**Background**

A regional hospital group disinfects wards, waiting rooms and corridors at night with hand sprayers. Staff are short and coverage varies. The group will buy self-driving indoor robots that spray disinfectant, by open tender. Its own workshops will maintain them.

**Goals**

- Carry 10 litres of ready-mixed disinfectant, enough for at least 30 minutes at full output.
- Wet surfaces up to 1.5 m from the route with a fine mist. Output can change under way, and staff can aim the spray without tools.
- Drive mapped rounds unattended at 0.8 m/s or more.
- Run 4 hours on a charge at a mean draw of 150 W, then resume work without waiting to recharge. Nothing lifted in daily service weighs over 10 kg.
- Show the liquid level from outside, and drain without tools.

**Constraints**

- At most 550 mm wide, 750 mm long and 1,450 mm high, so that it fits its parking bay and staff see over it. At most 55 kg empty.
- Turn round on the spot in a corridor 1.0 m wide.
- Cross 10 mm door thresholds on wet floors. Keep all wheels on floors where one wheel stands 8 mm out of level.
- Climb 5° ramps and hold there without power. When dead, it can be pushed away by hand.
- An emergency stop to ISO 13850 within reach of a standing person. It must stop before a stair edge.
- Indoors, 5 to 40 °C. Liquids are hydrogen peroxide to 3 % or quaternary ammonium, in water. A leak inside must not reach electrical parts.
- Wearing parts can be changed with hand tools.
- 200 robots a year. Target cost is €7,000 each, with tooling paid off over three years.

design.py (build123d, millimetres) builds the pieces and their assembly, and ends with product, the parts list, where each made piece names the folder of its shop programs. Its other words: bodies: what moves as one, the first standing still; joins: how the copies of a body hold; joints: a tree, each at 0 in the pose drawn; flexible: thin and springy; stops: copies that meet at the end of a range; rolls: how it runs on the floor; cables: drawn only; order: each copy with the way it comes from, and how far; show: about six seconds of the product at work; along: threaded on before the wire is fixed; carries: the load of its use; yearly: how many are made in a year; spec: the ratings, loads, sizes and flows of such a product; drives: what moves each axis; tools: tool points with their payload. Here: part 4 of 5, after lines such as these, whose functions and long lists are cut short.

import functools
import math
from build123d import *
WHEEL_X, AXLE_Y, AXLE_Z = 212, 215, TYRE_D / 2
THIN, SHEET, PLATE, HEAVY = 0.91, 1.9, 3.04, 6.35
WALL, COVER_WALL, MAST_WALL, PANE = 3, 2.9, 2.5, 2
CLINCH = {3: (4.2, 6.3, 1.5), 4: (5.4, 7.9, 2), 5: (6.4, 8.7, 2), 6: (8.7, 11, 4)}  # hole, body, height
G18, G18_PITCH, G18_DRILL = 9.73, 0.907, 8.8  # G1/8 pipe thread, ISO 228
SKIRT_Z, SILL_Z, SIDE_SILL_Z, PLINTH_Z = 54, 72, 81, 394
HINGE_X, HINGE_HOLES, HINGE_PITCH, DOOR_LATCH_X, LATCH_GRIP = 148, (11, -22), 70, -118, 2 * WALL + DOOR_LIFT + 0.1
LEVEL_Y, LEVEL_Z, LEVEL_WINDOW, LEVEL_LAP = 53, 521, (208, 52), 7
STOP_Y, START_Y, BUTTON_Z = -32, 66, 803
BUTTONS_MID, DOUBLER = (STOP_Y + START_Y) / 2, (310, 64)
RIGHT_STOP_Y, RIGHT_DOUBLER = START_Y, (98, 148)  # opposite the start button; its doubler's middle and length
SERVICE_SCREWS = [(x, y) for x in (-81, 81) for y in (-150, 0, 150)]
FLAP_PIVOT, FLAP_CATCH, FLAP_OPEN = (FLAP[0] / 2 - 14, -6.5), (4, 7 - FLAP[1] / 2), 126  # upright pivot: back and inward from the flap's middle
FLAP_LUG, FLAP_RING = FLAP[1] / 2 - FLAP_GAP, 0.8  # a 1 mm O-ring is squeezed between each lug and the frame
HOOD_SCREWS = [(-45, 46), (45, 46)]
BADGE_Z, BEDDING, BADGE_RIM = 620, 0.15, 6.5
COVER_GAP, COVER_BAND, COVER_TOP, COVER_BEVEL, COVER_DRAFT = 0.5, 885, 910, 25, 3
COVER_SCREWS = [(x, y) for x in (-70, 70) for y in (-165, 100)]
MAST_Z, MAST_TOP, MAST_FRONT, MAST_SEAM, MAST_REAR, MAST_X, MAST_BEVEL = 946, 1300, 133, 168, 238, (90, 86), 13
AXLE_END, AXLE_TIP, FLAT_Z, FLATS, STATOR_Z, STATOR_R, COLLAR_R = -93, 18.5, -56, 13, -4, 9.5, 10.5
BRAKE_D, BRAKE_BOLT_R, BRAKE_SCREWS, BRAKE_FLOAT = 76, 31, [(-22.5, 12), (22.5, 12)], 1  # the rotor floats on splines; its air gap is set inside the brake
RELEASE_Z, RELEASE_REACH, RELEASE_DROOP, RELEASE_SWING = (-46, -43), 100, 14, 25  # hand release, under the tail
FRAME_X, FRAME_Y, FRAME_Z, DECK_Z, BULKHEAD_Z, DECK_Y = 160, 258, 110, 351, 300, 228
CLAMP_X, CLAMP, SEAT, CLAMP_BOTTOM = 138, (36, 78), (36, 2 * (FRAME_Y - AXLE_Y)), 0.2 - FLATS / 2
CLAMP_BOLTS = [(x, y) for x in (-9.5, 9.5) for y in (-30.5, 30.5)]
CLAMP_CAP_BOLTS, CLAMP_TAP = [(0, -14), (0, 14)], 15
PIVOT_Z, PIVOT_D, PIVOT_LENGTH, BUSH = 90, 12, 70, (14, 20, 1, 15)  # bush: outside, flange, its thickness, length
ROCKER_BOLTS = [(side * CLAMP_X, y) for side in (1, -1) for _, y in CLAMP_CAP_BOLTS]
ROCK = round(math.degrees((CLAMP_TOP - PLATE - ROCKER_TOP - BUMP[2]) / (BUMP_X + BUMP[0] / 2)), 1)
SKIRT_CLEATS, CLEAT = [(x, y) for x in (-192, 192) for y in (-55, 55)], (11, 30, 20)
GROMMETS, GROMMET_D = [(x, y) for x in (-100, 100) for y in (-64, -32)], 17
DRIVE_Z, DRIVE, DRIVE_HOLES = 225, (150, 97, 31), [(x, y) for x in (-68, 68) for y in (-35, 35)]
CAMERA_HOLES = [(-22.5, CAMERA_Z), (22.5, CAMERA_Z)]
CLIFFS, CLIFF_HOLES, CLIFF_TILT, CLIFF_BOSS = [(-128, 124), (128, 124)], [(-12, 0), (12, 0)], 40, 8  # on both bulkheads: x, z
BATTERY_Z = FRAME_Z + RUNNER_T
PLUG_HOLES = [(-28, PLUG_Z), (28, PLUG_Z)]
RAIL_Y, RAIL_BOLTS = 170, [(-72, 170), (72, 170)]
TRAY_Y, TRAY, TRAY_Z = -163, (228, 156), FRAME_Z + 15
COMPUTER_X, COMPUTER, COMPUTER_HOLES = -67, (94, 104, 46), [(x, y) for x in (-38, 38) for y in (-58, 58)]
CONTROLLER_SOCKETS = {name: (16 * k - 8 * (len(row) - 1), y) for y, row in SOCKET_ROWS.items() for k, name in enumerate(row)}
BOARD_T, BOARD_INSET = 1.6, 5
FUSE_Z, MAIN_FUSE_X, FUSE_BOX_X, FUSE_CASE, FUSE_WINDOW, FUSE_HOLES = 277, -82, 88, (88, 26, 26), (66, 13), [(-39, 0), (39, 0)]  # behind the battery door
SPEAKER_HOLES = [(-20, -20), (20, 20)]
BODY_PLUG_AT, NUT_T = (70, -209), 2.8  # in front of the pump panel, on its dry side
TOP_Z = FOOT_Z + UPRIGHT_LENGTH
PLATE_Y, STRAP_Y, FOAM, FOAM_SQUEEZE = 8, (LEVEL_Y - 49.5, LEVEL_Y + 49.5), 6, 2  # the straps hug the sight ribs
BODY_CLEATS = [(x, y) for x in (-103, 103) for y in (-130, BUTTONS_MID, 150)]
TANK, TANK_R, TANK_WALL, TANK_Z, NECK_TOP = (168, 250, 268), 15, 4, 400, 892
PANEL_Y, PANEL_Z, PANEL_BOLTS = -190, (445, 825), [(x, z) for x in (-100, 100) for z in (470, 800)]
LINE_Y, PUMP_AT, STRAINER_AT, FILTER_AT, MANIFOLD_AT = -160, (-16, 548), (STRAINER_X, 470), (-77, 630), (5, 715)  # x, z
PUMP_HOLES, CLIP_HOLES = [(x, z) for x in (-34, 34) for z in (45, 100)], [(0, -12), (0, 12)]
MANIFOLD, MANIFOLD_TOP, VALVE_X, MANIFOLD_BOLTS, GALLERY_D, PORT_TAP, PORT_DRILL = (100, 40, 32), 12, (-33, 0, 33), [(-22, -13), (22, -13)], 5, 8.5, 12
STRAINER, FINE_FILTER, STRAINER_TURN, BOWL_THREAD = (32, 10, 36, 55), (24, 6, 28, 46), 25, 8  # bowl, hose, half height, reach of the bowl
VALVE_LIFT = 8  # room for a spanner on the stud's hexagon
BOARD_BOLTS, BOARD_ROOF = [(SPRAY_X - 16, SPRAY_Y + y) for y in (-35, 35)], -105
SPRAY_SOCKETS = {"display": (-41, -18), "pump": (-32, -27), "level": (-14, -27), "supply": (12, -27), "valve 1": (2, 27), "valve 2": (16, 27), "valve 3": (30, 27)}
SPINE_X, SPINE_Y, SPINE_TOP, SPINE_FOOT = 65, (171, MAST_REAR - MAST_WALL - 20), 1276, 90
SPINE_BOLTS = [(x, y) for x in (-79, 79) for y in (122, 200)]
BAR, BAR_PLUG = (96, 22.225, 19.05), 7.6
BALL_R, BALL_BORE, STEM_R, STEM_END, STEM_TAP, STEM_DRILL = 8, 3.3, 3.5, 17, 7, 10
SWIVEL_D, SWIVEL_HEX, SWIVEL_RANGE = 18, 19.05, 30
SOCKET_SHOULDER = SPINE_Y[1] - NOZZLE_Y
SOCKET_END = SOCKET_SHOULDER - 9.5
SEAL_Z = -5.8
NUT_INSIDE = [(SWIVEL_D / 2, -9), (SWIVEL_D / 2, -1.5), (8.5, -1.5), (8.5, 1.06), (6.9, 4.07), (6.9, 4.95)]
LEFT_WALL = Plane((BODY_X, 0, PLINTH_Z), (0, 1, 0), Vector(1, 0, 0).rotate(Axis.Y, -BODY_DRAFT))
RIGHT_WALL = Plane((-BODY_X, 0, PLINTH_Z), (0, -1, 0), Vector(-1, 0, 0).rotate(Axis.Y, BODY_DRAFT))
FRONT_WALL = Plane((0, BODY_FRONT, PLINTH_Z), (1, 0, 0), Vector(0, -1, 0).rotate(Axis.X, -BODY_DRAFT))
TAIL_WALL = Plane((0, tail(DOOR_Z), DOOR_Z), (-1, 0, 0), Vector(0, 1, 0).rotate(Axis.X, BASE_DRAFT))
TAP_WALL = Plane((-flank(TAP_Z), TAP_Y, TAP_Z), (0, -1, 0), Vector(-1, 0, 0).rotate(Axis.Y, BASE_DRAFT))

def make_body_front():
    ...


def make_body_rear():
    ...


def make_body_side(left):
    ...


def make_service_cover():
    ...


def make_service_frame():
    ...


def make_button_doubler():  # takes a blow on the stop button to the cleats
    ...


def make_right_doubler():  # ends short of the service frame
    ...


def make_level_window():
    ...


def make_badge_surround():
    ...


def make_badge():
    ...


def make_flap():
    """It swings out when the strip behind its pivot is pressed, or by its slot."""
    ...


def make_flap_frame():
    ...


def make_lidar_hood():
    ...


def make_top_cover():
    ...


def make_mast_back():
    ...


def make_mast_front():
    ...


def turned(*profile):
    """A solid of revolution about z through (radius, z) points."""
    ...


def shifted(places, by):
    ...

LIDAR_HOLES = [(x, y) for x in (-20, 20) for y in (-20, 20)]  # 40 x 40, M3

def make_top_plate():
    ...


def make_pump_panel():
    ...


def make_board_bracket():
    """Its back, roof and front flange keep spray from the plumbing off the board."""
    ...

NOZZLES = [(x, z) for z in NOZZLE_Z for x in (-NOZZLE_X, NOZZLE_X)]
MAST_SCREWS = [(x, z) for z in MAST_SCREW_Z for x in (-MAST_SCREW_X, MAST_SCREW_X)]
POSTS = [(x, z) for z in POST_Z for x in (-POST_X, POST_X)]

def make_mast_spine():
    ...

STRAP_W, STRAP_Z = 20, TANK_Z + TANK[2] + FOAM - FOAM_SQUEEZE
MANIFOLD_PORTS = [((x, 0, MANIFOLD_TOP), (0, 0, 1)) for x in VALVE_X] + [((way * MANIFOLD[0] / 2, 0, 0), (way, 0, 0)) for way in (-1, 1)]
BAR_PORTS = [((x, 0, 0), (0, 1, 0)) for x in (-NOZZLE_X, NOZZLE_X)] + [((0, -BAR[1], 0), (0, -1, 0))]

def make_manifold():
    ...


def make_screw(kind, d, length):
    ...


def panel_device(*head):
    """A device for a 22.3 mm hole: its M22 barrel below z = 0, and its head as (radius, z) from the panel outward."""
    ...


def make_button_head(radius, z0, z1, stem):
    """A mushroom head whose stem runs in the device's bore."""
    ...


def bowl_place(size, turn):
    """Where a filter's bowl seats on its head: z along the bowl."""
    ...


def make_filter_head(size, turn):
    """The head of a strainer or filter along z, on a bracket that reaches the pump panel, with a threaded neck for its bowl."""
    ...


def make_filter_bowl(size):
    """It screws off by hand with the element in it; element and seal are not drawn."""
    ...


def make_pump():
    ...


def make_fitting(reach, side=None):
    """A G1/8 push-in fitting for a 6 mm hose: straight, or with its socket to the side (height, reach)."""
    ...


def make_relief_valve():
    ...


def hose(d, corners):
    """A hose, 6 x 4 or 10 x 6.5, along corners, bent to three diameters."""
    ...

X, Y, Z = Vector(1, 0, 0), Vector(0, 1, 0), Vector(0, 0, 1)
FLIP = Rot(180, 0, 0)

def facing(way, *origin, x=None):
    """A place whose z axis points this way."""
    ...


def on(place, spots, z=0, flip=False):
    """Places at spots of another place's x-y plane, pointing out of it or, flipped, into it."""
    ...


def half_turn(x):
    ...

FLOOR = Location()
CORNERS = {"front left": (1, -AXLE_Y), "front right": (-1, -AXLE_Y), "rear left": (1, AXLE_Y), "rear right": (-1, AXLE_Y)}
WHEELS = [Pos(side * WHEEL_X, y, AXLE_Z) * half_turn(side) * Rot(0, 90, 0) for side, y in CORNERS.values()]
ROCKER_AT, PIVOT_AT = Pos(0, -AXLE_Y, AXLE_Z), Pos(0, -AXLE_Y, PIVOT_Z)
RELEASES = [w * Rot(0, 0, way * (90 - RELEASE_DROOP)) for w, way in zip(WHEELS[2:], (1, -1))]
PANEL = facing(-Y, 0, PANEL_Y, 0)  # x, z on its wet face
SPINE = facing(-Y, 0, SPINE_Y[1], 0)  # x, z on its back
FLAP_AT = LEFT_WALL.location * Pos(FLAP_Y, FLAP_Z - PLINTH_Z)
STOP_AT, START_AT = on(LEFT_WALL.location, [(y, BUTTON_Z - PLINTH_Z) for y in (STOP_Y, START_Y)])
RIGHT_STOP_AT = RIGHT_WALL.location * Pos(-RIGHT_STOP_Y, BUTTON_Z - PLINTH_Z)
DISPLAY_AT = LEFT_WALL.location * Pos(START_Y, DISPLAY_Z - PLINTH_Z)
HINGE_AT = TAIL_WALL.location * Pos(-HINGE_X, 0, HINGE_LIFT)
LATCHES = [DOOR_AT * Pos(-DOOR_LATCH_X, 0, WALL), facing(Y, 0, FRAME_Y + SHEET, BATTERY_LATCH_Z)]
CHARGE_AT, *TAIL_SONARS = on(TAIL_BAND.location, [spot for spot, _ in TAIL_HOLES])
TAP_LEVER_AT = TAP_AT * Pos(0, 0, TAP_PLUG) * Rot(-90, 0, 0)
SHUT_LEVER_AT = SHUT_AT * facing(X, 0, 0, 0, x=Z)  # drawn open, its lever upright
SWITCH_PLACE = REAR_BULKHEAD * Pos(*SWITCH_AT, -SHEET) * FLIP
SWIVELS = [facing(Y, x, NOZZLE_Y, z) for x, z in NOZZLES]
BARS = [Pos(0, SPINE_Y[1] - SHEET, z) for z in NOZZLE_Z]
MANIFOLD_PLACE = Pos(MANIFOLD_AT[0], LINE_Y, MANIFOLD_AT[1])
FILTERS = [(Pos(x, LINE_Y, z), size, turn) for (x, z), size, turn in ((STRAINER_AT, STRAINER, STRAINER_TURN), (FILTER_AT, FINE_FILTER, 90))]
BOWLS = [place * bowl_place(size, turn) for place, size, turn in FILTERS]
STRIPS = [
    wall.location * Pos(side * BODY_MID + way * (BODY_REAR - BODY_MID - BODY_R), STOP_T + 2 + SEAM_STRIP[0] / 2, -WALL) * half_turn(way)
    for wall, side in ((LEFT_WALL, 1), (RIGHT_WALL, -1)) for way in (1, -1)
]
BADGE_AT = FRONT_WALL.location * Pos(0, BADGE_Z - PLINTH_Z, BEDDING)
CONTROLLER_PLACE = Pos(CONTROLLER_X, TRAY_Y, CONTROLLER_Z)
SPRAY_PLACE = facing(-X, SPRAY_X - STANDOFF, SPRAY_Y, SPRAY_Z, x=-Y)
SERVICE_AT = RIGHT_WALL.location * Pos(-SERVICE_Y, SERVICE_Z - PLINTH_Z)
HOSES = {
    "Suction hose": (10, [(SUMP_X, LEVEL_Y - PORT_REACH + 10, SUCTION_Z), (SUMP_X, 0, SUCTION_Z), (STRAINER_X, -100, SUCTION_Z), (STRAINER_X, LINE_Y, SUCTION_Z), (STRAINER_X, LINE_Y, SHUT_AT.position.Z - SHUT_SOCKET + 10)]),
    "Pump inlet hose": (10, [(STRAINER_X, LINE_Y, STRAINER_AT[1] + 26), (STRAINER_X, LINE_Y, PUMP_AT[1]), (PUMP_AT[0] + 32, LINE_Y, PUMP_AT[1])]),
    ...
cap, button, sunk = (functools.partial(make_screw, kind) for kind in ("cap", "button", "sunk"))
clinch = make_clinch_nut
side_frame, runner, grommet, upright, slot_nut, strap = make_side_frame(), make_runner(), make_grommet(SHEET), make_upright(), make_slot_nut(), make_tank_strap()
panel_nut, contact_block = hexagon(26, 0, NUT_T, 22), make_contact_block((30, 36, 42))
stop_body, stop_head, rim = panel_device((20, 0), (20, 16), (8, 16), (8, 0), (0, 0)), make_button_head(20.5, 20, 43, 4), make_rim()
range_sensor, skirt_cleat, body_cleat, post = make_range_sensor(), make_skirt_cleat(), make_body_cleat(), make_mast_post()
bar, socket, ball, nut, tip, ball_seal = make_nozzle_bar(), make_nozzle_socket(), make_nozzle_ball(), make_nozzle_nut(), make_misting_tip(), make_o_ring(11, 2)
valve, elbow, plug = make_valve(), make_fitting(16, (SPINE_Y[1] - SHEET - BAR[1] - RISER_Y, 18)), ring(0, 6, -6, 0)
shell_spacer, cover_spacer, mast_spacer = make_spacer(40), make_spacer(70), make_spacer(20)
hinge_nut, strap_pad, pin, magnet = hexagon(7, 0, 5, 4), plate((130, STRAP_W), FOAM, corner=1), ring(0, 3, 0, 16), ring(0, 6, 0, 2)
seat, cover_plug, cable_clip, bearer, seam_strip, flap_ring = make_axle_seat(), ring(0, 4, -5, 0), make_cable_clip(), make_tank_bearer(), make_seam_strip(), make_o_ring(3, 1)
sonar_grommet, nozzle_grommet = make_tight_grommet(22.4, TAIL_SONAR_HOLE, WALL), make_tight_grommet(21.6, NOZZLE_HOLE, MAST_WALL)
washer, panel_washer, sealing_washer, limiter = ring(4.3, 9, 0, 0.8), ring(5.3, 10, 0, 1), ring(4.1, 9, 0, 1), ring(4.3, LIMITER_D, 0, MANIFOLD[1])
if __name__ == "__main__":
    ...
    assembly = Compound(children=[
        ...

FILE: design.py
        Pos(0, LEVEL_Y, NECK_TOP) * turned((25, -8), (27.8, -8), (27.8, 0), (32, 0), (32, 20), (30, 20), (30, 33), (25, 33)),  # Filler neck-1
        Pos(0, LEVEL_Y, NECK_TOP) * turned((30, 21), (35, 21), (35, 35), (33, 37), (0.5, 37), (0.5, 33), (30, 33)),  # Filler cap-1
        Pos(0, LEVEL_Y, COVER_TOP) * turned((31.5, -5), (37, -5), (37, -COVER_WALL), (35, -COVER_WALL), (35, 0), (38, 0), (38, 1.5), (31.5, 1.5)),  # Filler seal-1
        *[Pos(0, y) * strap for y in STRAP_Y],  # Tank strap
        *[Pos(0, y, STRAP_Z - FOAM) * strap_pad for y in STRAP_Y],  # Strap pad
        *[p * slot_nut for p in on(PANEL, PANEL_BOLTS)],  # Slot nut
        PANEL * make_pump_panel(),  # Pump panel-1
        *[p * panel_washer for p in on(PANEL, PANEL_BOLTS, SHEET)],  # Panel washer
        *[p * button(5, 8) for p in on(PANEL, PANEL_BOLTS, SHEET + 1)],  # Panel screw
        *[p * clinch(4) for p in on(PANEL, shifted(PUMP_HOLES, PUMP_AT) + shifted(MANIFOLD_BOLTS, MANIFOLD_AT), SHEET)],  # Pump nut
        Pos(PUMP_AT[0], LINE_Y, PUMP_AT[1]) * make_pump(),  # Pump-1
        *[p * cap(4, 12) for p in on(PANEL * Pos(*PUMP_AT), PUMP_HOLES, -8, True)],  # Pump screw
        FILTERS[0][0] * make_filter_head(*FILTERS[0][1:]),  # Strainer-1
        BOWLS[0] * make_filter_bowl(STRAINER),  # Strainer bowl-1
        FILTERS[1][0] * make_filter_head(*FILTERS[1][1:]),  # Fine filter-1
        BOWLS[1] * make_filter_bowl(FINE_FILTER),  # Filter bowl-1
        *[p * button(4, 10) for p in on(PANEL, shifted(CLIP_HOLES, STRAINER_AT) + shifted(CLIP_HOLES, FILTER_AT), SHEET)],  # Filter screw
        MANIFOLD_PLACE * make_manifold(),  # Manifold-1
        *[p * limiter for p in on(PANEL * Pos(*MANIFOLD_AT), MANIFOLD_BOLTS, 0, True)],  # Manifold sleeve
        *[p * washer for p in on(PANEL * Pos(*MANIFOLD_AT), MANIFOLD_BOLTS, -MANIFOLD[1], True)],  # Manifold washer
        *[p * cap(4, 45) for p in on(PANEL * Pos(*MANIFOLD_AT), MANIFOLD_BOLTS, -MANIFOLD[1] - 0.8, True)],  # Manifold screw
        *[MANIFOLD_PLACE * Pos(x, 0, MANIFOLD_TOP) * valve for x in VALVE_X],  # Solenoid valve
        MANIFOLD_PLACE * facing(-X, -MANIFOLD[0] / 2, 0, 0) * make_fitting(13),  # Inlet fitting-1
        MANIFOLD_PLACE * facing(X, MANIFOLD[0] / 2, 0, 0) * make_relief_valve(),  # Relief valve-1
        Pos(0, 0, TOP_Z) * make_top_plate(),  # Top plate-1
        *[p * clinch(6) for p in on(FLOOR, SPINE_BOLTS, TOP_Z, True)],  # Spine nut
        *[p * clinch(4) for p in on(FLOOR, BODY_CLEATS + COVER_SCREWS, TOP_Z, True)],  # Top plate nut
        FLOOR * make_board_bracket(),  # Board bracket-1
        *[p * clinch(4) for p in on(FLOOR, BOARD_BOLTS, TOP_Z - SHEET, True)],  # Board bracket nut
        *[p * cap(4, 8) for p in on(FLOOR, BOARD_BOLTS, TOP_Z + PLATE)],  # Board bracket screw
        FLOOR * make_mast_spine(),  # Mast spine-1
        *[p * cap(6, 10) for p in on(FLOOR, SPINE_BOLTS, TOP_Z + PLATE + SHEET)],  # Spine screw
        *[p * clinch(4) for p in on(SPINE, MAST_SCREWS, SHEET)],  # Mast nut
        FLOOR * make_body_front(),  # Body front-1
        FLOOR * make_body_rear(),  # Body rear-1
        LEFT_WALL.location * make_body_side(True),  # Left body side-1
        RIGHT_WALL.location * make_body_side(False),  # Right body side-1
        *[p * seam_strip for p in STRIPS],  # Seam strip
        SERVICE_AT * Pos(0, 0, -WALL) * make_service_frame(),  # Service frame-1
        *[p * clinch(4) for p in on(SERVICE_AT, SERVICE_SCREWS, -WALL - SHEET, True)],  # Service nut
        SERVICE_AT * make_service_cover(),  # Service cover-1
        SERVICE_AT * turned((2, 0), (6, 0), (6, 9), (11, 12), (11, 16), (9, 18), (0, 18), (0, 9), (2, 9)),  # Service knob-1
        SERVICE_AT * Pos(0, 0, -WALL) * FLIP * button(4, 10),  # Knob screw-1
        *[p * button(4, 8) for p in on(SERVICE_AT, SERVICE_SCREWS)],  # Service screw
        LEFT_WALL.location * Pos(BUTTONS_MID, BUTTON_Z - PLINTH_Z, -2 * WALL) * make_button_doubler(),  # Button doubler-1
        RIGHT_WALL.location * Pos(-RIGHT_DOUBLER[0], BUTTON_Z - PLINTH_Z, -2 * WALL) * make_right_doubler(),  # Right doubler-1
        DISPLAY_AT * panel_device((14.5, 0), (14.5, 8), (0, 8)),  # Level display-1
        *[Pos(x, y, TOP_Z + PLATE) * half_turn(x) * body_cleat for x, y in BODY_CLEATS],  # Body cleat
        *[p * cap(4, 30) for p in on(FLOOR, BODY_CLEATS, TOP_Z + PLATE + CLEAT[2] + 0.8)],  # Body screw
        LEFT_WALL.location * Pos(LEVEL_Y, LEVEL_Z - PLINTH_Z, -WALL) * make_level_window(),  # Level window-1
        BADGE_AT * make_badge_surround(),  # Badge surround-1
        BADGE_AT * Pos(0, 0, WALL) * make_badge(),  # Badge-1
        FRONT_WALL.location * Pos(0, 0, BEDDING) * make_lidar_hood(),  # Lidar hood-1
        *[p * make_screw("pan", 2.9, 9.5) for p in on(FRONT_WALL.location, HOOD_SCREWS, -WALL, True)],  # Hood screw
        FLAP_AT * Pos(0, 0, -WALL) * make_flap_frame(),  # Flap frame-1
        FLAP_AT * make_flap(),  # Flap-1
        *[FLAP_AT * facing(Y * way, FLAP_PIVOT[0], way * (FLAP_LUG - 7.8), FLAP_PIVOT[1]) * pin for way in (1, -1)],  # Flap pin
        *[FLAP_AT * facing(Y * way, FLAP_PIVOT[0], way * (FLAP_LUG + FLAP_RING / 2), FLAP_PIVOT[1]) * flap_ring for way in (1, -1)],  # Flap O-ring
        *[FLAP_AT * Pos(*FLAP_CATCH, z) * magnet for z in (-WALL, -WALL - 2)],  # Flap magnet
        *[p * stop_body for p in (STOP_AT, RIGHT_STOP_AT)],  # Stop button body
        *[p * stop_head for p in (STOP_AT, RIGHT_STOP_AT)],  # Stop button head
        START_AT * panel_device((27, 0), (27, 15), (8, 15), (8, 0), (0, 0)),  # Start button body-1
        START_AT * make_button_head(27, 18, 35, 3),  # Start button head-1
        *[p * Pos(0, 0, -2 * WALL) * FLIP * contact_block for p in (STOP_AT, START_AT, RIGHT_STOP_AT)],  # Contact block
        *[p * cover_spacer for p in on(FLOOR, COVER_SCREWS, TOP_Z + PLATE)],  # Cover spacer
        FLOOR * make_top_cover(),  # Top cover-1
        *[p * button(4, 10) for p in on(FLOOR, COVER_SCREWS, COVER_TOP)],  # Cover screw
        *[p * bar for p in BARS],  # Nozzle bar
        *[p * facing(X * way, way * BAR[0] / 2, -BAR[1] / 2, 0) * plug for p in BARS for way in (1, -1)],  # Bar plug
        *[p * facing(-Y, 0, -BAR[1], 0, x=-X) * elbow for p in BARS],  # Elbow fitting
        *[p * socket for p in SWIVELS],  # Nozzle socket
        *[p * Pos(0, 0, SEAL_Z) * ball_seal for p in SWIVELS],  # Ball O-ring
        *[p * ball for p in SWIVELS],  # Nozzle ball
        *[p * nut for p in SWIVELS],  # Nozzle nut
        *[p * Pos(0, 0, STEM_END) * tip for p in SWIVELS],  # Misting tip
        FLOOR * make_mast_front(),  # Mast front-1
        *[p * post for p in on(SPINE, POSTS, SHEET, True)],  # Mast post
        *[p * cap(4, 10) for p in on(SPINE, POSTS, 0, True)],  # Post screw
        *[p * mast_spacer for p in on(SPINE, MAST_SCREWS, 0, True)],  # Mast spacer
        FLOOR * make_mast_back(),  # Mast back-1
        *[facing(Y, x, MAST_REAR, z) * nozzle_grommet for x, z in NOZZLES],  # Nozzle grommet
        *[p * button(4, 10) for p in on(SPINE, MAST_SCREWS, SPINE_Y[1] - MAST_REAR, True)],  # Mast screw

        FLOOR * hose(*HOSES["Suction hose"]),  # Suction hose-1
        FLOOR * hose(*HOSES["Pump inlet hose"]),  # Pump inlet hose-1
        FLOOR * hose(*HOSES["Pump outlet hose"]),  # Pump outlet hose-1
        FLOOR * hose(*HOSES["Manifold hose"]),  # Manifold hose-1
        FLOOR * hose(*HOSES["Return hose"]),  # Return hose-1
        FLOOR * hose(*HOSES["Lower mast hose"]),  # Lower mast hose-1
        FLOOR * hose(*HOSES["Middle mast hose"]),  # Middle mast hose-1
        FLOOR * hose(*HOSES["Upper mast hose"]),  # Upper mast hose-1
        FLOOR * hose(*HOSES["Drain hose"]),  # Drain hose-1
        FLOOR * hose(*HOSES["Tank drain hose"]),  # Tank drain hose-1
    ])


# ================================================================ Product


def made(name, material, finish, **more):
    return {name: {"folder": name.lower().replace(" ", "_"), "material": material, "finish": finish, **more}}


def bought(name, what, finish, grams, *threads, **more):
    return {name: {"bought": what, "finish": finish, "grams": grams, **({"threads": list(threads)} if threads else {}), **more}}


def standard(what, *names):
    return {name: {"bought": what, "finish": "stainless steel"} for name in names}


def patched(what, *names):
    """Screws that are bought with a dry locking patch all round the thread, to DIN 267-28."""
    return standard(f"{what} with nylon locking patch", *names)


def thread(male, d, start, end, pitch=None):
    start, end = ((0, 0, p) if isinstance(p, (int, float)) else p for p in (start, end))
    return {"male": male, "d": d, "pitch": pitch or {3: 0.5, 4: 0.7, 5: 0.8, 6: 1, 10: 1.5, 22: 1.5, G18: G18_PITCH}[d], "from": list(start), "to": list(end)}


def tapped(d, spots, z0, z1):
    return [thread(False, d, (x, y, z0), (x, y, z1)) for x, y in spots]


def port_threads(ports):
    return [thread(False, G18, at, Vector(at) - Vector(out) * PORT_TAP) for at, out in ports]


def some(name, *numbers):
    """Copies by number: some("Axle", 2) is Axle-2, some("Axle", 1, 4) is Axle-1 to Axle-4."""
    return [f"{name}-{k}" for k in range(numbers[0], numbers[-1] + 1)] if numbers else [f"{name}-1"]


def share(name, k, each):
    """The copies that belong to the k-th of several like units."""
    return some(name, each * (k - 1) + 1, each * k)


def joined(how, hosts, guests):
    """Joins the guests to the hosts, shared out evenly in their order."""
    return [[guest, hosts[k * len(hosts) // len(guests)], how] for k, guest in enumerate(guests)]


def put(way, travel, *names):
    return {"put": [name for group in names for name in ([group] if isinstance(group, str) else group)], "from": list(way), "travel": travel}


def carried(names, *moves):
    return {"put": [names] if isinstance(names, str) else names, "path": [list(move) for move in moves]}


def group(name, first, *steps):
    return {"group": name, "steps": [{"put": [first]}, *steps]}


def threaded(*names):
    return [{"put": [f"{name}-1"], "in_place": "threaded"} for name in names]


def joint(name, place, axis, on="chassis", **more):
    return {"name": name, "type": "hinge", "on": on, "moves": name, "at": list(place.position), "axis": list(axis), **more}


def lead(d, *corners, finish="black rubber", rocking=0):
    """A cable along corners, each rounded to a little over three diameters; so many of its first points rock with the front axle."""
    corners = [Vector(c) for c in corners]
    ways = [(b - a).normalized() for a, b in zip(corners, corners[1:])]
    through = [(corners[0], ways[0])]
    for corner, a, b in zip(corners[1:], ways, ways[1:]):
        back = 3.3 * d * math.tan(math.radians(a.get_angle(b)) / 2)
        through += [(corner - a * back, a), (corner + b * back, b)]
    through.append((corners[-1], ways[-1]))
    return {"d": d, "finish": finish, "through": [["front axle" if k < rocking else "chassis", list(p), list(way)] for k, (p, way) in enumerate(through)]}


def from_controller(socket, rise, *corners, d=3):
    at = (CONTROLLER_PLACE * Pos(*CONTROLLER_SOCKETS[socket], BOARD_T)).position
    return lead(d, at, (at.X, at.Y, rise), *corners)


def from_spray_board(socket, reach, *corners, y=None, z=None, d=3):
    """Out of a socket by reach, then beside the board as far as y or z."""
    at = (SPRAY_PLACE * Pos(*SPRAY_SOCKETS[socket], BOARD_T)).position
    return lead(d, at, at - X * reach, (at.X - reach, y or at.Y, z or at.Z), *corners)


def motor_lead(k):
    """From a stator through its axle's bore, under the belly and up through a grommet to the drive."""
    side, y = list(CORNERS.values())[k]
    x, hole = side * GROMMETS[-1][0], GROMMETS[y > 0][1] - 2.5
    inside = [(WHEELS[k] * Pos(p)).position for p in ((0, 16, -6.8), (0, 0, -11.7))]
    return lead(6.5, *inside, (x, y, AXLE_Z), (x, hole, AXLE_Z), (x, hole, 135), (side * 142, hole, 153), (side * 142, hole, DRIVE_Z - DRIVE[1] / 2), rocking=5 * (y < 0))


def brake_lead(socket, side):
    x, hole = side * GROMMETS[-1][0], GROMMETS[1][1] + 3.5
    return from_controller(socket, 185, (x, -90, 185), (x, hole, 185), (x, hole, 95), (x, 125, 95), (side * 175, 150, 95), (side * 175, AXLE_Y - 36.7, 95), d=3.5)


def valve_lead(k):
    """Down past the board, under its bracket, and up into the coil."""
    x, y, z = MANIFOLD_AT[0] + VALVE_X[k], LINE_Y + 30, 708 - 6 * k
    return from_spray_board(f"valve {k + 1}", 28, (x, y, z), (x, y, MANIFOLD_AT[1] + MANIFOLD_TOP + VALVE_LIFT + 4), z=z)


def cliff_leads(name, side):
    x, z = CLIFFS[side > 0]
    down = [(side * 106, -248, 204), (side * 106, -248, z), (x, -248, z), (x, -FRAME_Y, z)]
    front = from_controller(f"front {name} cliff", 204, *[(30, -248, 204)] * (side < 0), *down)
    return front, from_controller(f"rear {name} cliff", 226, (side * 121, -160, 226), (side * 121, -160, z), (side * 121, 150, z), (x, 200, z), (x, FRAME_Y, z))


def tail_lead(place, depth, *corners, across=0, **more):
    """From the back of a part in the tail, forward over the bulkhead."""
    return lead(more.pop("d", 3), *((place * Pos(across, 0, z)).position for z in (-depth, -depth - 14)), *corners, **more)


def tail_sonar_lead(name, place):
    x, socket = place.position.X, (CONTROLLER_PLACE * Pos(*CONTROLLER_SOCKETS[f"rear {name} sonar"], BOARD_T)).position
    return tail_lead(place, 24, (x, 200, 334), (x, -100, 334), (socket.X, socket.Y, 334), socket)


def wheel_steps(k):
    out = X * list(CORNERS.values())[k - 1][0]
    one = lambda name: f"{name}-{k}"
    outer, inner = ([f"Bearing {part} ring-{n}" for part in ("inner", "outer")] for n in (2 * k - 1, 2 * k))
    brake = [put(-out, 30, f"Brake disc-{k - 2}"), put(-out, 20, share("Brake disc screw", k - 2, 3)), put(-out, 70, f"Brake body-{k - 2}", f"Release lever-{k - 2}")] if k > 2 else [put(-out, 15, share("Hub cover plug", k, 3))]
    return [
        group(f"stator {k}", one("Stator"), put(-out, 20, one("Encoder head"))),
        group(f"rim {k}", one("Rim"), put(-out, 60, one("Tyre"))),
        group(f"hub {k}", one("Hub"), put(-out, 50, outer), put(-out, 50, one("Magnet ring")), put(out, 60, f"@rim {k}"), put(out, 15, share("Rim screw", k, 6)), put(out, 10, one("Hub cap")), put(out, 15, share("Hub cap screw", k, 6))),
        group(f"cover {k}", one("Hub cover"), put(out, 40, one("Lip seal")), put(out, 30, inner), put(out, 15, one("Encoder ring")), put(out, 15, one("Hub O-ring"))),
        group(f"wheel {k}", one("Axle"), put(-Z, 15, one("Stator key")), put(out, 45, f"@stator {k}"), put(out, 20, one("Spring washer")), put(out, 60, f"@hub {k}"), put(-out, 90, f"@cover {k}"), put(-out, 20, share("Hub cover screw", k, 6)), *brake),
    ]


def spinning(k):
    parts = [f"{name}-{k}" for name in ("Hub", "Magnet ring", "Rim", "Tyre", "Hub cap", "Hub cover", "Lip seal", "Hub O-ring", "Encoder ring")]
    brake = some("Brake disc", k - 2) + share("Brake disc screw", k - 2, 3) if k > 2 else share("Hub cover plug", k, 3)
    return parts + share("Rim screw", k, 6) + share("Hub cap screw", k, 6) + share("Hub cover screw", k, 6) + share("Bearing outer ring", k, 2) + brake


def rocking():
    parts = [copy for name in ("Pivot bush", "Bump stop", "Clamp cap", "Axle", "Stator key", "Stator", "Encoder head", "Spring washer") for copy in some(name, 1, 2)]
    return ["Rocker-1", *parts, *some("Clamp cap screw", 1, 4), *some("Bearing inner ring", 1, 4)]


def filter_threads(size, turn):
    neck = [(bowl_place(size, turn) * Pos(0, 0, z)).position for z in (0, BOWL_THREAD)]
    return thread(True, size[0] - 6, *neck, 2), *(thread(False, 4, (x, PANEL_Y - LINE_Y, z), (x, PANEL_Y - LINE_Y + 9, z)) for x, z in CLIP_HOLES)


def aimed(tilt, splay):
    return {f"nozzle {k + 1}.{way}": angle for k in range(6) for way, angle in (("tilt", tilt * (k // 2 - 1)), ("lean", splay * (1 - 2 * (k % 2))))}


WHITE, SILVER, BLACK, STEEL, ALUMINIUM = "white plastic", "#c9cacc paint", "black plastic", "stainless steel", "aluminium"
AL_SHEET, AL_BAR, INOX = "aluminium 5052-H32", "aluminium 6061-T6", "stainless steel 304"
MOTOR, ENCODER = "outer-rotor brushless motor 24 V 150 W with Hall sensors, frameless, 6.3 N m at 6 A", "magnetic ring encoder 5 V, 1024 lines"
BRAKE = "spring-applied brake 24 V 10 W, 6 N m, with splined hub, detented hand release and its switch"
TAP, SIEVE, CARTRIDGE = "bulkhead plug tap M22 for 10 mm, with stops at 0 and 90 degrees", "T strainer 100 mesh with bracket and screw-off bowl", "T filter 20 micron, 10 bar, with bracket and screw-off bowl"
LATCH, HINGE, STOP, START = "quarter-turn wing latch M22 with friction spring", "cranked hinge 100 long", "emergency stop button 40 mm, M22", "mushroom push button 54 mm, M22"
SWITCH = "rotary main switch M22 with detents at 0 and 90 degrees"
SHUT_OFF = "inline plug valve with 10 mm stem and push-in socket, stops at 0 and 90 degrees"
HARD_CLINCH, CLINCH_THREAD = "hardened self-clinching nut M5 for stainless sheet to 90 HRB, type SP", thread(False, 5, CLINCH[5][2], -0.9)
BARREL, PIPE = thread(True, 22, 0, -16), thread(True, G18, 0, -7)
SPACER = lambda length: (thread(True, 4, 0, -6), thread(False, 4, length, length - 10))
LEFT, RIGHT, FRONT, TAIL = LEFT_WALL.z_dir, RIGHT_WALL.z_dir, FRONT_WALL.z_dir, TAIL_WALL.z_dir
FRONT_FACE, REAR_FACE, DRIVE_TOP = RAIL_Y - 40, RAIL_Y + 40, DRIVE_Z + DRIVE[1] / 2
PLUG_BELOW, PLUG_ABOVE = DECK_Z - 16, DECK_Z + 30
COMPUTER_FRONT, COMPUTER_REAR = TRAY_Y - COMPUTER[1] / 2, TRAY_Y + COMPUTER[1] / 2
RED, YELLOW = "red rubber", "yellow rubber"
RAIL_COPIES = ["Charging diode-1", "Rail terminals-1", "Safety relay-1", "Contactor-1"]
POD_COPIES, POCKET_COPIES = ([f"{side} sensor {name}-1" for side in ("Left", "Right")] for name in ("pod", "pocket"))
BATTERY_FREE = {"door latch": 90, "battery door": 120, "battery latch": 90}

product = {
    "name": "Indoor disinfection robot",
    "yearly": 200,
    "pieces": {
        **made("Side frame", INOX, STEEL), **made("Front bulkhead", INOX, STEEL), **made("Rear bulkhead", INOX, STEEL), **made("Axle carrier", INOX, STEEL), **made("Battery bay", AL_SHEET, ALUMINIUM),
        **made("Belly plate", AL_SHEET, "black paint"), **made("Deck", AL_SHEET, ALUMINIUM), **made("Electronics tray", AL_SHEET, ALUMINIUM), **made("Runner", "acetal (POM)", WHITE),
        **made("Axle clamp", AL_BAR, ALUMINIUM, threads=tapped(6, CLAMP_CAP_BOLTS, CLAMP_BOTTOM, CLAMP_BOTTOM + CLAMP_TAP)),
        **made("Rocker", AL_BAR, ALUMINIUM, threads=tapped(6, ROCKER_BOLTS, CLAMP_BOTTOM, CLAMP_BOTTOM + CLAMP_TAP)),
        **made("Axle seat", INOX, STEEL, threads=tapped(6, CLAMP_BOLTS, 0, HEAVY)),
        **made("Clamp cap", INOX, STEEL), **made("Axle", "steel C45", "zinc steel"), **made("Hub cap", INOX, STEEL),
        **made("Hub", AL_BAR, "#eceef0 aluminium"), **made("Hub cover", AL_BAR, ALUMINIUM), **made("Rim", AL_BAR, "#eceef0 aluminium"),
        **made("Base shell", "ABS", WHITE), **made("Battery door", "ABS", WHITE), **made("Skirt cleat", "ABS", WHITE), **made("Latch cam", INOX, STEEL),
        **made("Camera window", "acrylic", "#3a3a3c plastic"), **made("Lidar bracket", AL_SHEET, "black paint"),
        **made("Left sensor pod", "PA12", "white paint"), **made("Right sensor pod", "PA12", "white paint"), **made("Left sensor pocket", "PA12", BLACK), **made("Right sensor pocket", "PA12", BLACK),
        **made("Foot plate", AL_SHEET, ALUMINIUM), **made("Top plate", AL_SHEET, ALUMINIUM), **made("Upright", "aluminium 6063-T6", ALUMINIUM), **made("Pump panel", AL_SHEET, ALUMINIUM), **made("Mast spine", AL_SHEET, ALUMINIUM),
        **made("Drip tray", "HDPE", "grey plastic"), **made("Tank", "HDPE", "#e6e8e0 plastic"), **made("Tank strap", INOX, STEEL), **made("Tank bearer", AL_SHEET, ALUMINIUM),
        **made("Manifold", "PP", "grey plastic", threads=port_threads(MANIFOLD_PORTS)), **made("Nozzle bar", "stainless steel 316", STEEL, threads=port_threads(BAR_PORTS)),
        **made("Nozzle socket", "stainless steel 316", STEEL, threads=[thread(True, SWIVEL_D, -3, -12, 1), thread(True, G18, SOCKET_END, SOCKET_SHOULDER - 1.5)]),
        **made("Nozzle nut", "stainless steel 316", STEEL, threads=[thread(False, SWIVEL_D, NUT_INSIDE[0][1], NUT_INSIDE[1][1], 1)]), **made("Nozzle ball", "stainless steel 316", STEEL),
        **made("Body front", "ABS", "white paint"), **made("Body rear", "ABS", "white paint"), **made("Left body side", "ABS", "white paint"), **made("Right body side", "ABS", "white paint"),
        **made("Seam strip", "ABS", WHITE), **made("Body cleat", "ABS", WHITE), **made("Badge surround", "acrylic", WHITE),
        **made("Service cover", "ABS", "white paint"), **made("Service frame", AL_SHEET, ALUMINIUM), **made("Button doubler", "ABS", WHITE), **made("Right doubler", "ABS", WHITE), **made("Sleeve stop", "ABS", WHITE), **made("Board bracket", AL_SHEET, ALUMINIUM),
        **made("Level window", "acrylic", "#6e6e70 plastic"), **made("Badge", "acrylic", BLACK), **made("Lidar hood", "PA12", "white paint"), **made("Flap", "PA12", "white paint"), **made("Flap frame", "PA12", WHITE),
        **made("Top cover", "ABS", SILVER), **made("Mast front", "ABS", SILVER), **made("Mast back", "ABS", "#dcdddf paint"), **made("Mast post", "ABS", WHITE),
        **made("Controller board", "FR4", "green plastic"), **made("Spray board", "FR4", "green plastic"),
        **bought("Tyre", "solid rubber tyre 170 x 50", "black rubber", 490, material="rubber"),
        **bought("Stator", MOTOR, "copper", 1240), **bought("Magnet ring", MOTOR, "blackened steel", 350),
        **bought("Encoder head", ENCODER, "green plastic", 4), **bought("Encoder ring", ENCODER, BLACK, 10),
        **bought("Brake body", BRAKE, "blackened steel", 480, *tapped(4, [(-z, y) for y, z in BRAKE_SCREWS], FLAT_Z, FLAT_Z + 11)), **bought("Brake disc", BRAKE, "zinc steel", 105), **bought("Release lever", BRAKE, "#f2c200 paint", 60),
        **bought("Lip seal", "radial shaft seal 15 x 28 x 7", "black rubber", 5, material="rubber NBR"), **bought("Stator key", "parallel key DIN 6885 A 4 x 4 x 10", "steel", 1),
        **bought("Spring washer", "curved spring washer 15 x 21 x 0.8", "blackened steel", 1, material="spring steel", flexible=True),
        **bought("Pivot screw", "shoulder screw ISO 7379 12 x 70", STEEL, 88, thread(True, 10, -PIVOT_LENGTH, -PIVOT_LENGTH - 16)), **standard("ISO7089 M10", "Pivot washer"), **standard("ISO7040 M10", "Pivot nut"),
        **bought("Pivot bush", "flanged PTFE-lined bush 12 x 14 x 15", "bronze", 6), **bought("Bump stop", "self-adhesive rubber bumper 20 x 20 x 3", "black rubber", 1.5, material="rubber"),
        **standard("BEARING 6202", "Bearing inner ring", "Bearing outer ring"),
        "Hub O-ring": {"bought": "ORING 105x2", "material": "rubber NBR"}, "Flap O-ring": {"bought": "ORING 3x1", "material": "rubber EPDM"}, "Ball O-ring": {"bought": "ORING 11x2", "material": "rubber FKM"},
        **bought("Battery", "LiFePO4 battery pack 25.6 V 30 Ah with protection board and thermistor", "#2b4f81 plastic", 6500),
        **bought("Battery plug", "self-aligning battery connector 75 A", BLACK, 60, *tapped(4, [(x, 0) for x, _ in PLUG_HOLES], 0, 9)),
        **bought("Motor drive", "dual-channel CAN servo drive 24 V, 2 x 15 A, 30 A peak", "black paint", 420, *tapped(4, DRIVE_HOLES, 0, 9)),
        **bought("Computer", "fanless computer 12 V 25 W", "dark grey paint", 750), **bought("Router", "wireless router 12 V 4 W", "dark grey paint", 140),
        **bought("Converter", "DC converter 24 V to 12 V 8 A", ALUMINIUM, 190), **bought("Inertial unit", "inertial sensor 5 V, six axes", "#c0281e paint", 25),
        **bought("Mounting rail", "top-hat rail TS 35 x 7.5", "zinc steel", 60), **bought("Charging diode", "rail ideal diode 40 V 20 A", "grey plastic", 60),
        **bought("Main fuse", "lidded fuse holder with a 60 A main fuse and a 15 A charging fuse", BLACK, 70, *tapped(4, FUSE_HOLES, 0, 9)),
        **bought("Contactor", "rail contactor, three poles 40 A DC, coil 24 V", "grey plastic", 320), **bought("Safety relay", "rail safety relay 24 V, two channels", "yellow plastic", 160),
        **bought("Fused terminals", "lidded blade fuse box 80 A with two 30 A and two 5 A fuses", BLACK, 80, *tapped(4, FUSE_HOLES, 0, 9)), **bought("Rail terminals", "rail terminal block 76 A", "grey plastic", 130),
        **bought("Main switch", SWITCH, "#f2c200 plastic", 20, BARREL), **bought("Main switch knob", SWITCH, "#c0281e plastic", 10), **bought("Main switch block", "switch contact block 63 A", BLACK, 80, thread(False, 22, 0, 16)),
        **bought("Charging socket", "sealed charging socket 29.2 V 10 A with pilot contact, M22", BLACK, 25, BARREL), **bought("Socket cap", "sealing cap for the charging socket", "black rubber", 4, material="rubber EPDM"),
        **bought("Body plug", "sealed bulkhead connector M22, 19 poles", BLACK, 45, BARREL),
        **bought("Speaker", "loudspeaker 8 ohm 2 W", BLACK, 40, *tapped(3, SPEAKER_HOLES, 0, 6)),
        **bought("Depth camera", "depth camera 5 V USB", "dark grey paint", 72, *tapped(3, [(x, 0) for x, _ in CAMERA_HOLES], 0, 5)),
        **bought("Lidar", "scanning lidar 12 V 3.6 W, 270 degrees", BLACK, 130, *tapped(3, LIDAR_HOLES, 0, 6)),
        **bought("Ultrasonic sensor", "ultrasonic range sensor 5 V, 23 mm", BLACK, 14), **bought("Sensor sleeve", "ribbed rubber sleeve 23 for a 27 mm bore", "black rubber", 4, material="rubber EPDM"),
        **bought("Range sensor", "infrared range sensor 5 V", "#b8b8ba plastic", 8, *tapped(3, [(-12, 0), (12, 0)], 0, 6)),
        **bought("Cliff sensor", "infrared cliff sensor 5 V", BLACK, 9, *tapped(3, CLIFF_HOLES, 0, 6)), **bought("Sensor grommet", "grommet 23 for a 27 mm hole", "black rubber", 2, material="rubber EPDM"),
        **bought("Nozzle grommet", "grommet 22 for a 28 mm hole", "black rubber", 2, material="rubber EPDM"), **bought("Tray grommet", "grommet 10 for a 17 mm hole", "black rubber", 1, material="rubber EPDM"),
        **bought("Door seal", "self-adhesive closed-cell EPDM foam strip 6 x 3", "black rubber", 3, material="foam"), **bought("Service knob", "pull knob 22 mm, M4", WHITE, 4, thread(False, 4, 0, 9)),
        **bought("Stop button body", STOP, "#f2c200 plastic", 25, BARREL), **bought("Stop button head", STOP, "#f03a22 plastic", 15),
        **bought("Start button body", START, BLACK, 30, BARREL), **bought("Start button head", START, "#1fe070 plastic", 18),
        **bought("Contact block", "contact block, two contacts 24 V 3 A", BLACK, 30, thread(False, 22, 0, 16)),
        **bought("Latch body", LATCH, BLACK, 8, thread(True, 22, 0, -6)), **bought("Latch knob", LATCH, BLACK, 12, thread(False, 4, -LATCH_GRIP - 1.7, 7.3 - LATCH_GRIP)),
        **bought("Fixed hinge leaf", HINGE, STEEL, 38), **bought("Door hinge leaf", HINGE, STEEL, 38),
        **bought("Panel nut", "thin lock nut M22 x 1.5", "nickel", 5, thread(False, 22, 0, NUT_T)),
        **bought("Rubber mount", "vibration mount 15 x 15, M4 both ends", "black rubber", 7, thread(False, 4, 0, 7), thread(False, 4, 15, 8)),
        **bought("Grommet", "grommet for a 17 mm hole", "black rubber", 1, material="rubber"), **bought("Filler seal", "grommet 63 for a 70 mm hole", "black rubber", 7, material="rubber EPDM"),
        **bought("Lidar grommet", "grommet for a 17 mm hole in 3 mm sheet", "black rubber", 1, material="rubber"), **bought("Sensor bush", "sealing bush 8 for a 14 mm hole", "black rubber", 1, material="rubber EPDM"),
        **bought("Cable clip", "stand-off cable clip with M4 insert", BLACK, 3, thread(False, 4, 0, -9)), **bought("Sealing washer", "bonded sealing washer M4", STEEL, 0.4),
        **bought("Strap pad", "self-adhesive EPDM foam strip 20 x 6", "black rubber", 3, material="foam"), **bought("Slot nut", "T-slot nut M5, slot 6", "zinc steel", 2, thread(False, 5, -0.3, -5)),
        **bought("Shell spacer", "hexagon spacer M4 x 40", "nickel", 13, *SPACER(40)), **bought("Cover spacer", "hexagon spacer M4 x 70", "nickel", 23, *SPACER(70)), **bought("Mast spacer", "hexagon spacer M4 x 20", "nickel", 6, *SPACER(20)),
        **bought("Manifold sleeve", "spacer sleeve 7 x 4.3 x 40", STEEL, 7.6, material=INOX),
        **bought("Pump", "diaphragm pump 24 V 30 W, 7 bar, 1 l/min, on rubber feet", BLACK, 560),
        **bought("Strainer", SIEVE, "grey plastic", 35, *filter_threads(*FILTERS[0][1:]), material="PP"), **bought("Strainer bowl", SIEVE, "#d8e4ea plastic", 15, thread(False, STRAINER[0] - 6, 0, BOWL_THREAD, 2), material="PP"),
        **bought("Fine filter", CARTRIDGE, "grey plastic", 22, *filter_threads(*FILTERS[1][1:]), material="PP"), **bought("Filter bowl", CARTRIDGE, "#d8e4ea plastic", 10, thread(False, FINE_FILTER[0] - 6, 0, BOWL_THREAD, 2), material="PP"),
        **bought("Solenoid valve", "solenoid valve 24 V 4.8 W, normally shut, swivel stud G1/8, FKM seals", BLACK, 85, PIPE), **bought("Relief valve", "relief valve 6 bar, swivel stud G1/8", "grey plastic", 15, PIPE, material="PP"),
        **bought("Inlet fitting", "push-in fitting G1/8 for 6 mm", "grey plastic", 4, PIPE, material="PP"), **bought("Elbow fitting", "push-in swivel elbow G1/8 for 6 mm", "grey plastic", 5, PIPE, material="PP"),
        **bought("Misting tip", "anti-drip misting tip M5, ceramic orifice 0.2 mm", STEEL, 6, thread(True, 5, 0, -5), material="stainless steel 316"),
        **bought("Tank outlet", "spin-weld push-in swivel elbow for 10 mm", WHITE, 7, material="HDPE"), **bought("Drain port", "spin-weld push-in port for 10 mm", WHITE, 4, material="HDPE"), **bought("Return port", "spin-weld push-in port for 6 mm", WHITE, 3, material="HDPE"),
        **bought("Drain tap", TAP, WHITE, 16, thread(True, 22, 0, -10), material="PP"), **bought("Tap lever", TAP, "#2b6fb1 plastic", 4, material="PP"), **bought("Shut-off valve", SHUT_OFF, WHITE, 5, material="PP"), **bought("Shut-off lever", SHUT_OFF, "#2b6fb1 plastic", 4, material="PP"), **bought("Level display", "sealed three-digit panel display 5 V, M22", BLACK, 20, BARREL), **bought("Level sensor", "capacitive level sensor 5 V, probe 8 mm", BLACK, 40),
        **bought("Filler neck", "spin-weld filler neck 60 mm", WHITE, 40, thread(True, 60, 21, 33, 3), material="HDPE"), **bought("Filler cap", "vented cap 60 mm", "grey plastic", 25, thread(False, 60, 21, 33, 3), material="PP"),
        **bought("Tray drain", "bulkhead drain M22 for 10 mm, with its gasket", "grey plastic", 7, thread(True, 22, 0, 10), material="PP"),
        **{name: {"bought": f"hose {d} outside, 10 bar", "finish": "#9cc7e8 plastic", "material": "TPU", "flexible": True} for name, (d, _) in HOSES.items()},
        **bought("Belly nut", HARD_CLINCH, STEEL, 0.7, CLINCH_THREAD), **bought("Deck nut", HARD_CLINCH, STEEL, 0.7, CLINCH_THREAD),
        **standard("CLINCH M6", "Foot nut", "Spine nut"), **standard("CLINCH M3", "Inertial nut"),
        **standard("CLINCH M4", "Bay nut", "Bay top nut", "Computer nut", "Shell nut", "Pump nut", "Top plate nut", "Mast nut", "Board bracket nut", "Service nut"), **standard("STANDOFF M3x8", "Board standoff"),
        "Insert": {"bought": "INSERT M4x8"}, **standard("ISO10511 M4", "Hinge nut"), **standard("ISO7089 M4", "Hinge washer", "Cleat washer", "Manifold washer"), **standard("ISO7089 M5", "Panel washer"), **standard("ISO2338 3x16", "Flap pin"), "Flap magnet": {"bought": "MAGNET 6x2"},
        **patched("ISO4762 M6x40", "Clamp screw"), **patched("ISO4762 M6x16", "Clamp cap screw"), **patched("ISO4762 M6x12", "Foot screw"), **patched("ISO4762 M6x10", "Spine screw"),
        **patched("ISO4762 M5x8", "Belly screw"), **patched("ISO4762 M5x10", "Deck screw"),
        **patched("ISO4762 M4x8", "Bay screw", "Unit screw", "Computer screw", "Board bracket screw"), **patched("ISO4762 M4x10", "Shell screw", "Post screw"), **patched("ISO4762 M4x12", "Pump screw", "Lidar bracket screw", "Bearer screw"),
        **patched("ISO4762 M4x30", "Body screw"), **patched("ISO4762 M4x45", "Brake screw", "Manifold screw"),
        **patched("ISO4762 M3x6", "Inertial screw", "Camera screw", "Speaker screw", "Board screw", "Cliff sensor screw"), **patched("ISO4762 M3x8", "Range sensor screw", "Lidar screw"),
        **patched("ISO7380 M3x6", "Hub cap screw"), **patched("ISO7380 M4x6", "Rail screw"), **patched("ISO7380 M4x8", "Drive screw", "Plug screw", "Mount screw", "Cam screw", "Service screw", "Fuse holder screw"),
        **patched("ISO7380 M4x10", "Cover screw", "Mast screw", "Clip screw", "Knob screw"), **patched("ISO7380 M4x12", "Hub cover screw", "Drip tray screw"), **patched("ISO7380 M5x8", "Panel screw"), **patched("ISO7380 M6x16", "Upright screw"),
        **patched("ISO10642 M4x8", "Brake disc screw", "Runner screw"), **patched("ISO10642 M4x12", "Rim screw"), **patched("ISO4026 M4x5", "Hub cover plug"),
        **standard("ISO7380 M4x10", "Filter screw"), **standard("ISO7380 M4x12", "Hinge screw"), **standard("ISO4026 M6x6", "Bar plug"), **standard("TAPPING 2.9x9.5", "Hood screw"),
    },
    "bodies": {
        "chassis": ["Side frame-1"], "front axle": rocking(),
        **{f"{name} wheel": spinning(k) for k, name in enumerate(CORNERS, 1)},
        **{f"nozzle {k}": [f"Nozzle ball-{k}", f"Misting tip-{k}"] for k in range(1, 7)},
        "flap": ["Flap-1", "Flap magnet-1", *some("Flap pin", 1, 2)],
        "battery door": ["Battery door-1", "Door seal-1", "Door hinge leaf-1", "Latch body-1", "Panel nut-1", *some("Hinge screw", 3, 4), *some("Hinge washer", 3, 4), *some("Hinge nut", 3, 4)],
        "door latch": ["Latch knob-1", "Latch cam-1", "Cam screw-1"], "battery latch": ["Latch knob-2"], "battery": ["Battery-1"],
        "filler cap": ["Filler cap-1"], "stop button": ["Stop button head-1"], "right stop button": ["Stop button head-2"], "start button": ["Start button head-1"], "main switch": ["Main switch knob-1"],
        "left release": ["Release lever-1"], "right release": ["Release lever-2"], "drain tap": ["Tap lever-1"], "shut-off valve": ["Shut-off lever-1"], "socket cap": ["Socket cap-1"],
        "strainer bowl": ["Strainer bowl-1"], "filter bowl": ["Filter bowl-1"],
    },
    # Pipe threads and bar plugs get PTFE sealing paste, and each motor lead is potted in its axle; these liquids are no pieces
    "joins": [
        *([wall, frame, "weld"] for wall in ("Front bulkhead-1", "Rear bulkhead-1") for frame in some("Side frame", 1, 2)),  # TIG fillets
        *joined("weld", some("Side frame", 1, 2), some("Axle seat", 1, 2)), *joined("weld", some("Rear bulkhead"), some("Axle seat", 1, 2)), *joined("weld", some("Axle carrier"), some("Side frame", 1, 2)),
        *joined("press", some("Side frame", 1, 2)[::-1], some("Belly nut", 1, 6)), *joined("press", some("Side frame", 1, 2)[::-1], some("Deck nut", 1, 6)),
        *joined("press", some("Belly plate"), some("Bay nut", 1, 8) + some("Inertial nut", 1, 2) + some("Grommet", 1, 5)),
        *joined("press", some("Battery bay"), some("Bay top nut", 1, 6)), *joined("press", some("Electronics tray"), some("Computer nut", 1, 4) + some("Board standoff", 1, 4)),
        *joined("press", some("Deck"), some("Foot nut", 1, 8) + some("Shell nut", 1, 10)), *joined("press", some("Top plate"), some("Spine nut", 1, 4) + some("Top plate nut", 1, 10)),
        *joined("press", some("Pump panel"), some("Pump nut", 1, 6) + some("Grommet", 6, 7)), *joined("press", some("Mast spine"), some("Mast nut", 1, 4)), ["Lidar grommet-1", "Lidar bracket-1", "press"],
        *joined("press", some("Board bracket"), some("Board bracket nut", 1, 2) + some("Board standoff", 5, 8)), *joined("press", some("Service frame"), some("Service nut", 1, 6)),
        *joined("press", some("Rocker"), some("Pivot bush", 1, 2)), *joined("glue", some("Rocker"), some("Bump stop", 1, 2)),
        ["Grommet-8", "Side frame-2", "press"], ["Tray grommet-1", "Drip tray-1", "press"], *joined("press", some("Mast back"), some("Nozzle grommet", 1, 6)), ["Door seal-1", "Battery door-1", "glue"],
        *joined("press", some("Base shell"), some("Sensor grommet", 1, 2)), *joined("press", some("Sensor grommet", 1, 2), some("Ultrasonic sensor", 3, 4)),
        *joined("press", [f"{name}-{k}" for k in range(1, 5) for name in ("Hub", "Hub cover")], some("Bearing outer ring", 1, 8)), *joined("press", some("Axle", 1, 4), some("Stator", 1, 4)),
        *(join for how in ("press", "glue") for join in joined(how, some("Rim", 1, 4), some("Tyre", 1, 4))), *joined("glue", some("Hub", 1, 4), some("Magnet ring", 1, 4)),
        *joined("press", some("Hub cover", 1, 4), some("Lip seal", 1, 4)), *joined("glue", some("Hub cover", 1, 4), some("Encoder ring", 1, 4)), *joined("glue", some("Stator", 1, 4), some("Encoder head", 1, 4)),
        *joined("snap", some("Mounting rail"), RAIL_COPIES),
        *joined("glue", some("Base shell"), some("Skirt cleat", 1, 4) + POD_COPIES + POCKET_COPIES + ["Camera window-1", "Sleeve stop-1"]),
        *joined("press", POD_COPIES, some("Sensor sleeve", 1, 2)), *joined("press", some("Sensor sleeve", 1, 2), some("Ultrasonic sensor", 1, 2)),
        *joined("press", some("Skirt cleat", 1, 4) + some("Mast post", 1, 4), some("Insert", 1, 8)),  # knurled, and melted in with a hot tip
        *joined("weld", some("Tank"), ["Tank outlet-1", "Drain port-1", "Return port-1", "Filler neck-1"]),  # spin welds
        ["Sensor bush-1", "Tank-1", "press"], ["Level sensor-1", "Sensor bush-1", "press"], ["Filler seal-1", "Top cover-1", "press"],
        *([side, end, "glue"] for side in ("Left body side-1", "Right body side-1") for end in ("Body front-1", "Body rear-1")),  # gap-filling ABS cement
        *joined("glue", ["Left body side-1", "Right body side-1"], some("Seam strip", 1, 4)), *joined("glue", ["Body rear-1", "Body front-1", "Body front-1", "Body rear-1"], some("Seam strip", 1, 4)),
        *joined("glue", ["Right body side-1", "Left body side-1"], some("Body cleat", 1, 6)), *joined("glue", some("Left body side"), ["Level window-1", "Flap frame-1", "Button doubler-1"]),
        ["Service frame-1", "Right body side-1", "glue"],  # elastic adhesive
        ["Right doubler-1", "Right body side-1", "glue"], ["Shut-off valve-1", "Strainer-1", "press"],
        ["Badge surround-1", "Body front-1", "glue"], ["Badge-1", "Badge surround-1", "glue"], *joined("glue", ["Flap-1", "Flap frame-1"], some("Flap magnet", 1, 2)), *joined("glue", some("Flap"), some("Flap pin", 1, 2)),
        *joined("glue", some("Tank strap", 1, 2), some("Strap pad", 1, 2)), *joined("glue", some("Mast front"), some("Mast post", 1, 4)),
        *(
            [f"{name}-1", end, "press"]
            for name, ends in zip(HOSES, [
                ("Tank outlet-1", "Shut-off valve-1"), ("Strainer-1", "Pump-1"), ("Pump-1", "Fine filter-1"), ("Fine filter-1", "Inlet fitting-1"), ("Relief valve-1", "Return port-1"),
                *((f"Solenoid valve-{4 - k}", f"Elbow fitting-{k}") for k in (1, 2, 3)), ("Tray drain-1",), ("Drain port-1", "Drain tap-1"),
            ])
            for end in ends
        ),
    ],
    "joints": [
        joint("front axle", PIVOT_AT, Y, range=[-ROCK, ROCK], holds_by="load"),  # the floor sets it
        *(joint(f"{name} wheel", place, X, on="front axle" if "front" in name else "chassis") for name, place in zip(CORNERS, WHEELS)),
        *(joint(f"{name} release", RELEASES[k - 1], -X, range=[0, RELEASE_SWING], holds_by=[f"Brake body-{k}", f"Release lever-{k}"]) for k, name in ((1, "left"), (2, "right"))),
        *(joint(f"nozzle {k}", place, Y, type="ball", range=[-SWIVEL_RANGE, SWIVEL_RANGE], holds_by=[f"Ball O-ring-{k}", f"Nozzle ball-{k}"]) for k, place in enumerate(SWIVELS, 1)),
        joint("flap", FLAP_AT * Pos(FLAP_PIVOT[0], 0, FLAP_PIVOT[1]), LEFT_WALL.y_dir, range=[0, FLAP_OPEN], holds_by=["Flap O-ring-2", "Flap-1"]),
        joint("strainer bowl", BOWLS[0], Plane(BOWLS[0]).z_dir, type="screw", pitch=2, range=[0, 1440], comes_out=True, after={"flap": FLAP_OPEN}),
        joint("filter bowl", BOWLS[1], Y, type="screw", pitch=2, range=[0, 1440], comes_out=True),
        joint("drain tap", TAP_LEVER_AT, -TAP_WALL.y_dir, range=[0, 90], holds_by=["Drain tap-1", "Tap lever-1"]),
        joint("shut-off valve", SHUT_LEVER_AT, -X, range=[0, 90], holds_by=["Shut-off valve-1", "Shut-off lever-1"]),
        joint("socket cap", CHARGE_AT, TAIL, type="slide", range=[0, 10], comes_out=True, holds_by=["Socket cap-1", "Charging socket-1"]),
        joint("battery door", HINGE_AT, -TAIL_WALL.y_dir, range=[0, 180], after={"door latch": 90}, holds_by="hand"),
        joint("door latch", LATCHES[0], TAIL, on="battery door", range=[0, 90], holds_by=["Latch body-1", "Latch knob-1"]),
        joint("battery latch", LATCHES[1], Y, range=[0, 90], holds_by=["Latch body-2", "Latch knob-2"]),
        joint("battery", Pos(0, FRAME_Y, BATTERY_Z), Y, type="slide", range=[0, 330], comes_out=True, after=BATTERY_FREE),
        joint("main switch", SWITCH_PLACE, Y, range=[0, 90], holds_by=["Main switch-1", "Main switch knob-1"]),
        joint("filler cap", Pos(0, LEVEL_Y, NECK_TOP), Z, type="screw", pitch=3, range=[0, 1440], comes_out=True),
        joint("stop button", STOP_AT, -LEFT, type="slide", range=[0, 4], holds_by=["Stop button body-1", "Stop button head-1"]),
        joint("right stop button", RIGHT_STOP_AT, -RIGHT, type="slide", range=[0, 4], holds_by=["Stop button body-2", "Stop button head-2"]),
        joint("start button", START_AT, -LEFT, type="slide", range=[0, 3], holds_by="hand"),  # its own spring brings it back
    ],
    "stops": [{"joint": "front axle", "at": way * ROCK, "between": [f"Bump stop-{k}", "Axle carrier-1"]} for k, way in ((1, -1), (2, 1))],
    "drives": [{"joint": f"{name} wheel", "by": [f"Stator-{k}", f"Magnet ring-{k}"], "rated": 6.3, "peak": 15, "speed": 675, "brake": k > 2} for k, name in enumerate(CORNERS, 1)],
    "rolls": {"along": [0, -1, 0], "wheels": [[f"{name} wheel", f"Tyre-{k}"] for k, name in enumerate(CORNERS, 1)]},
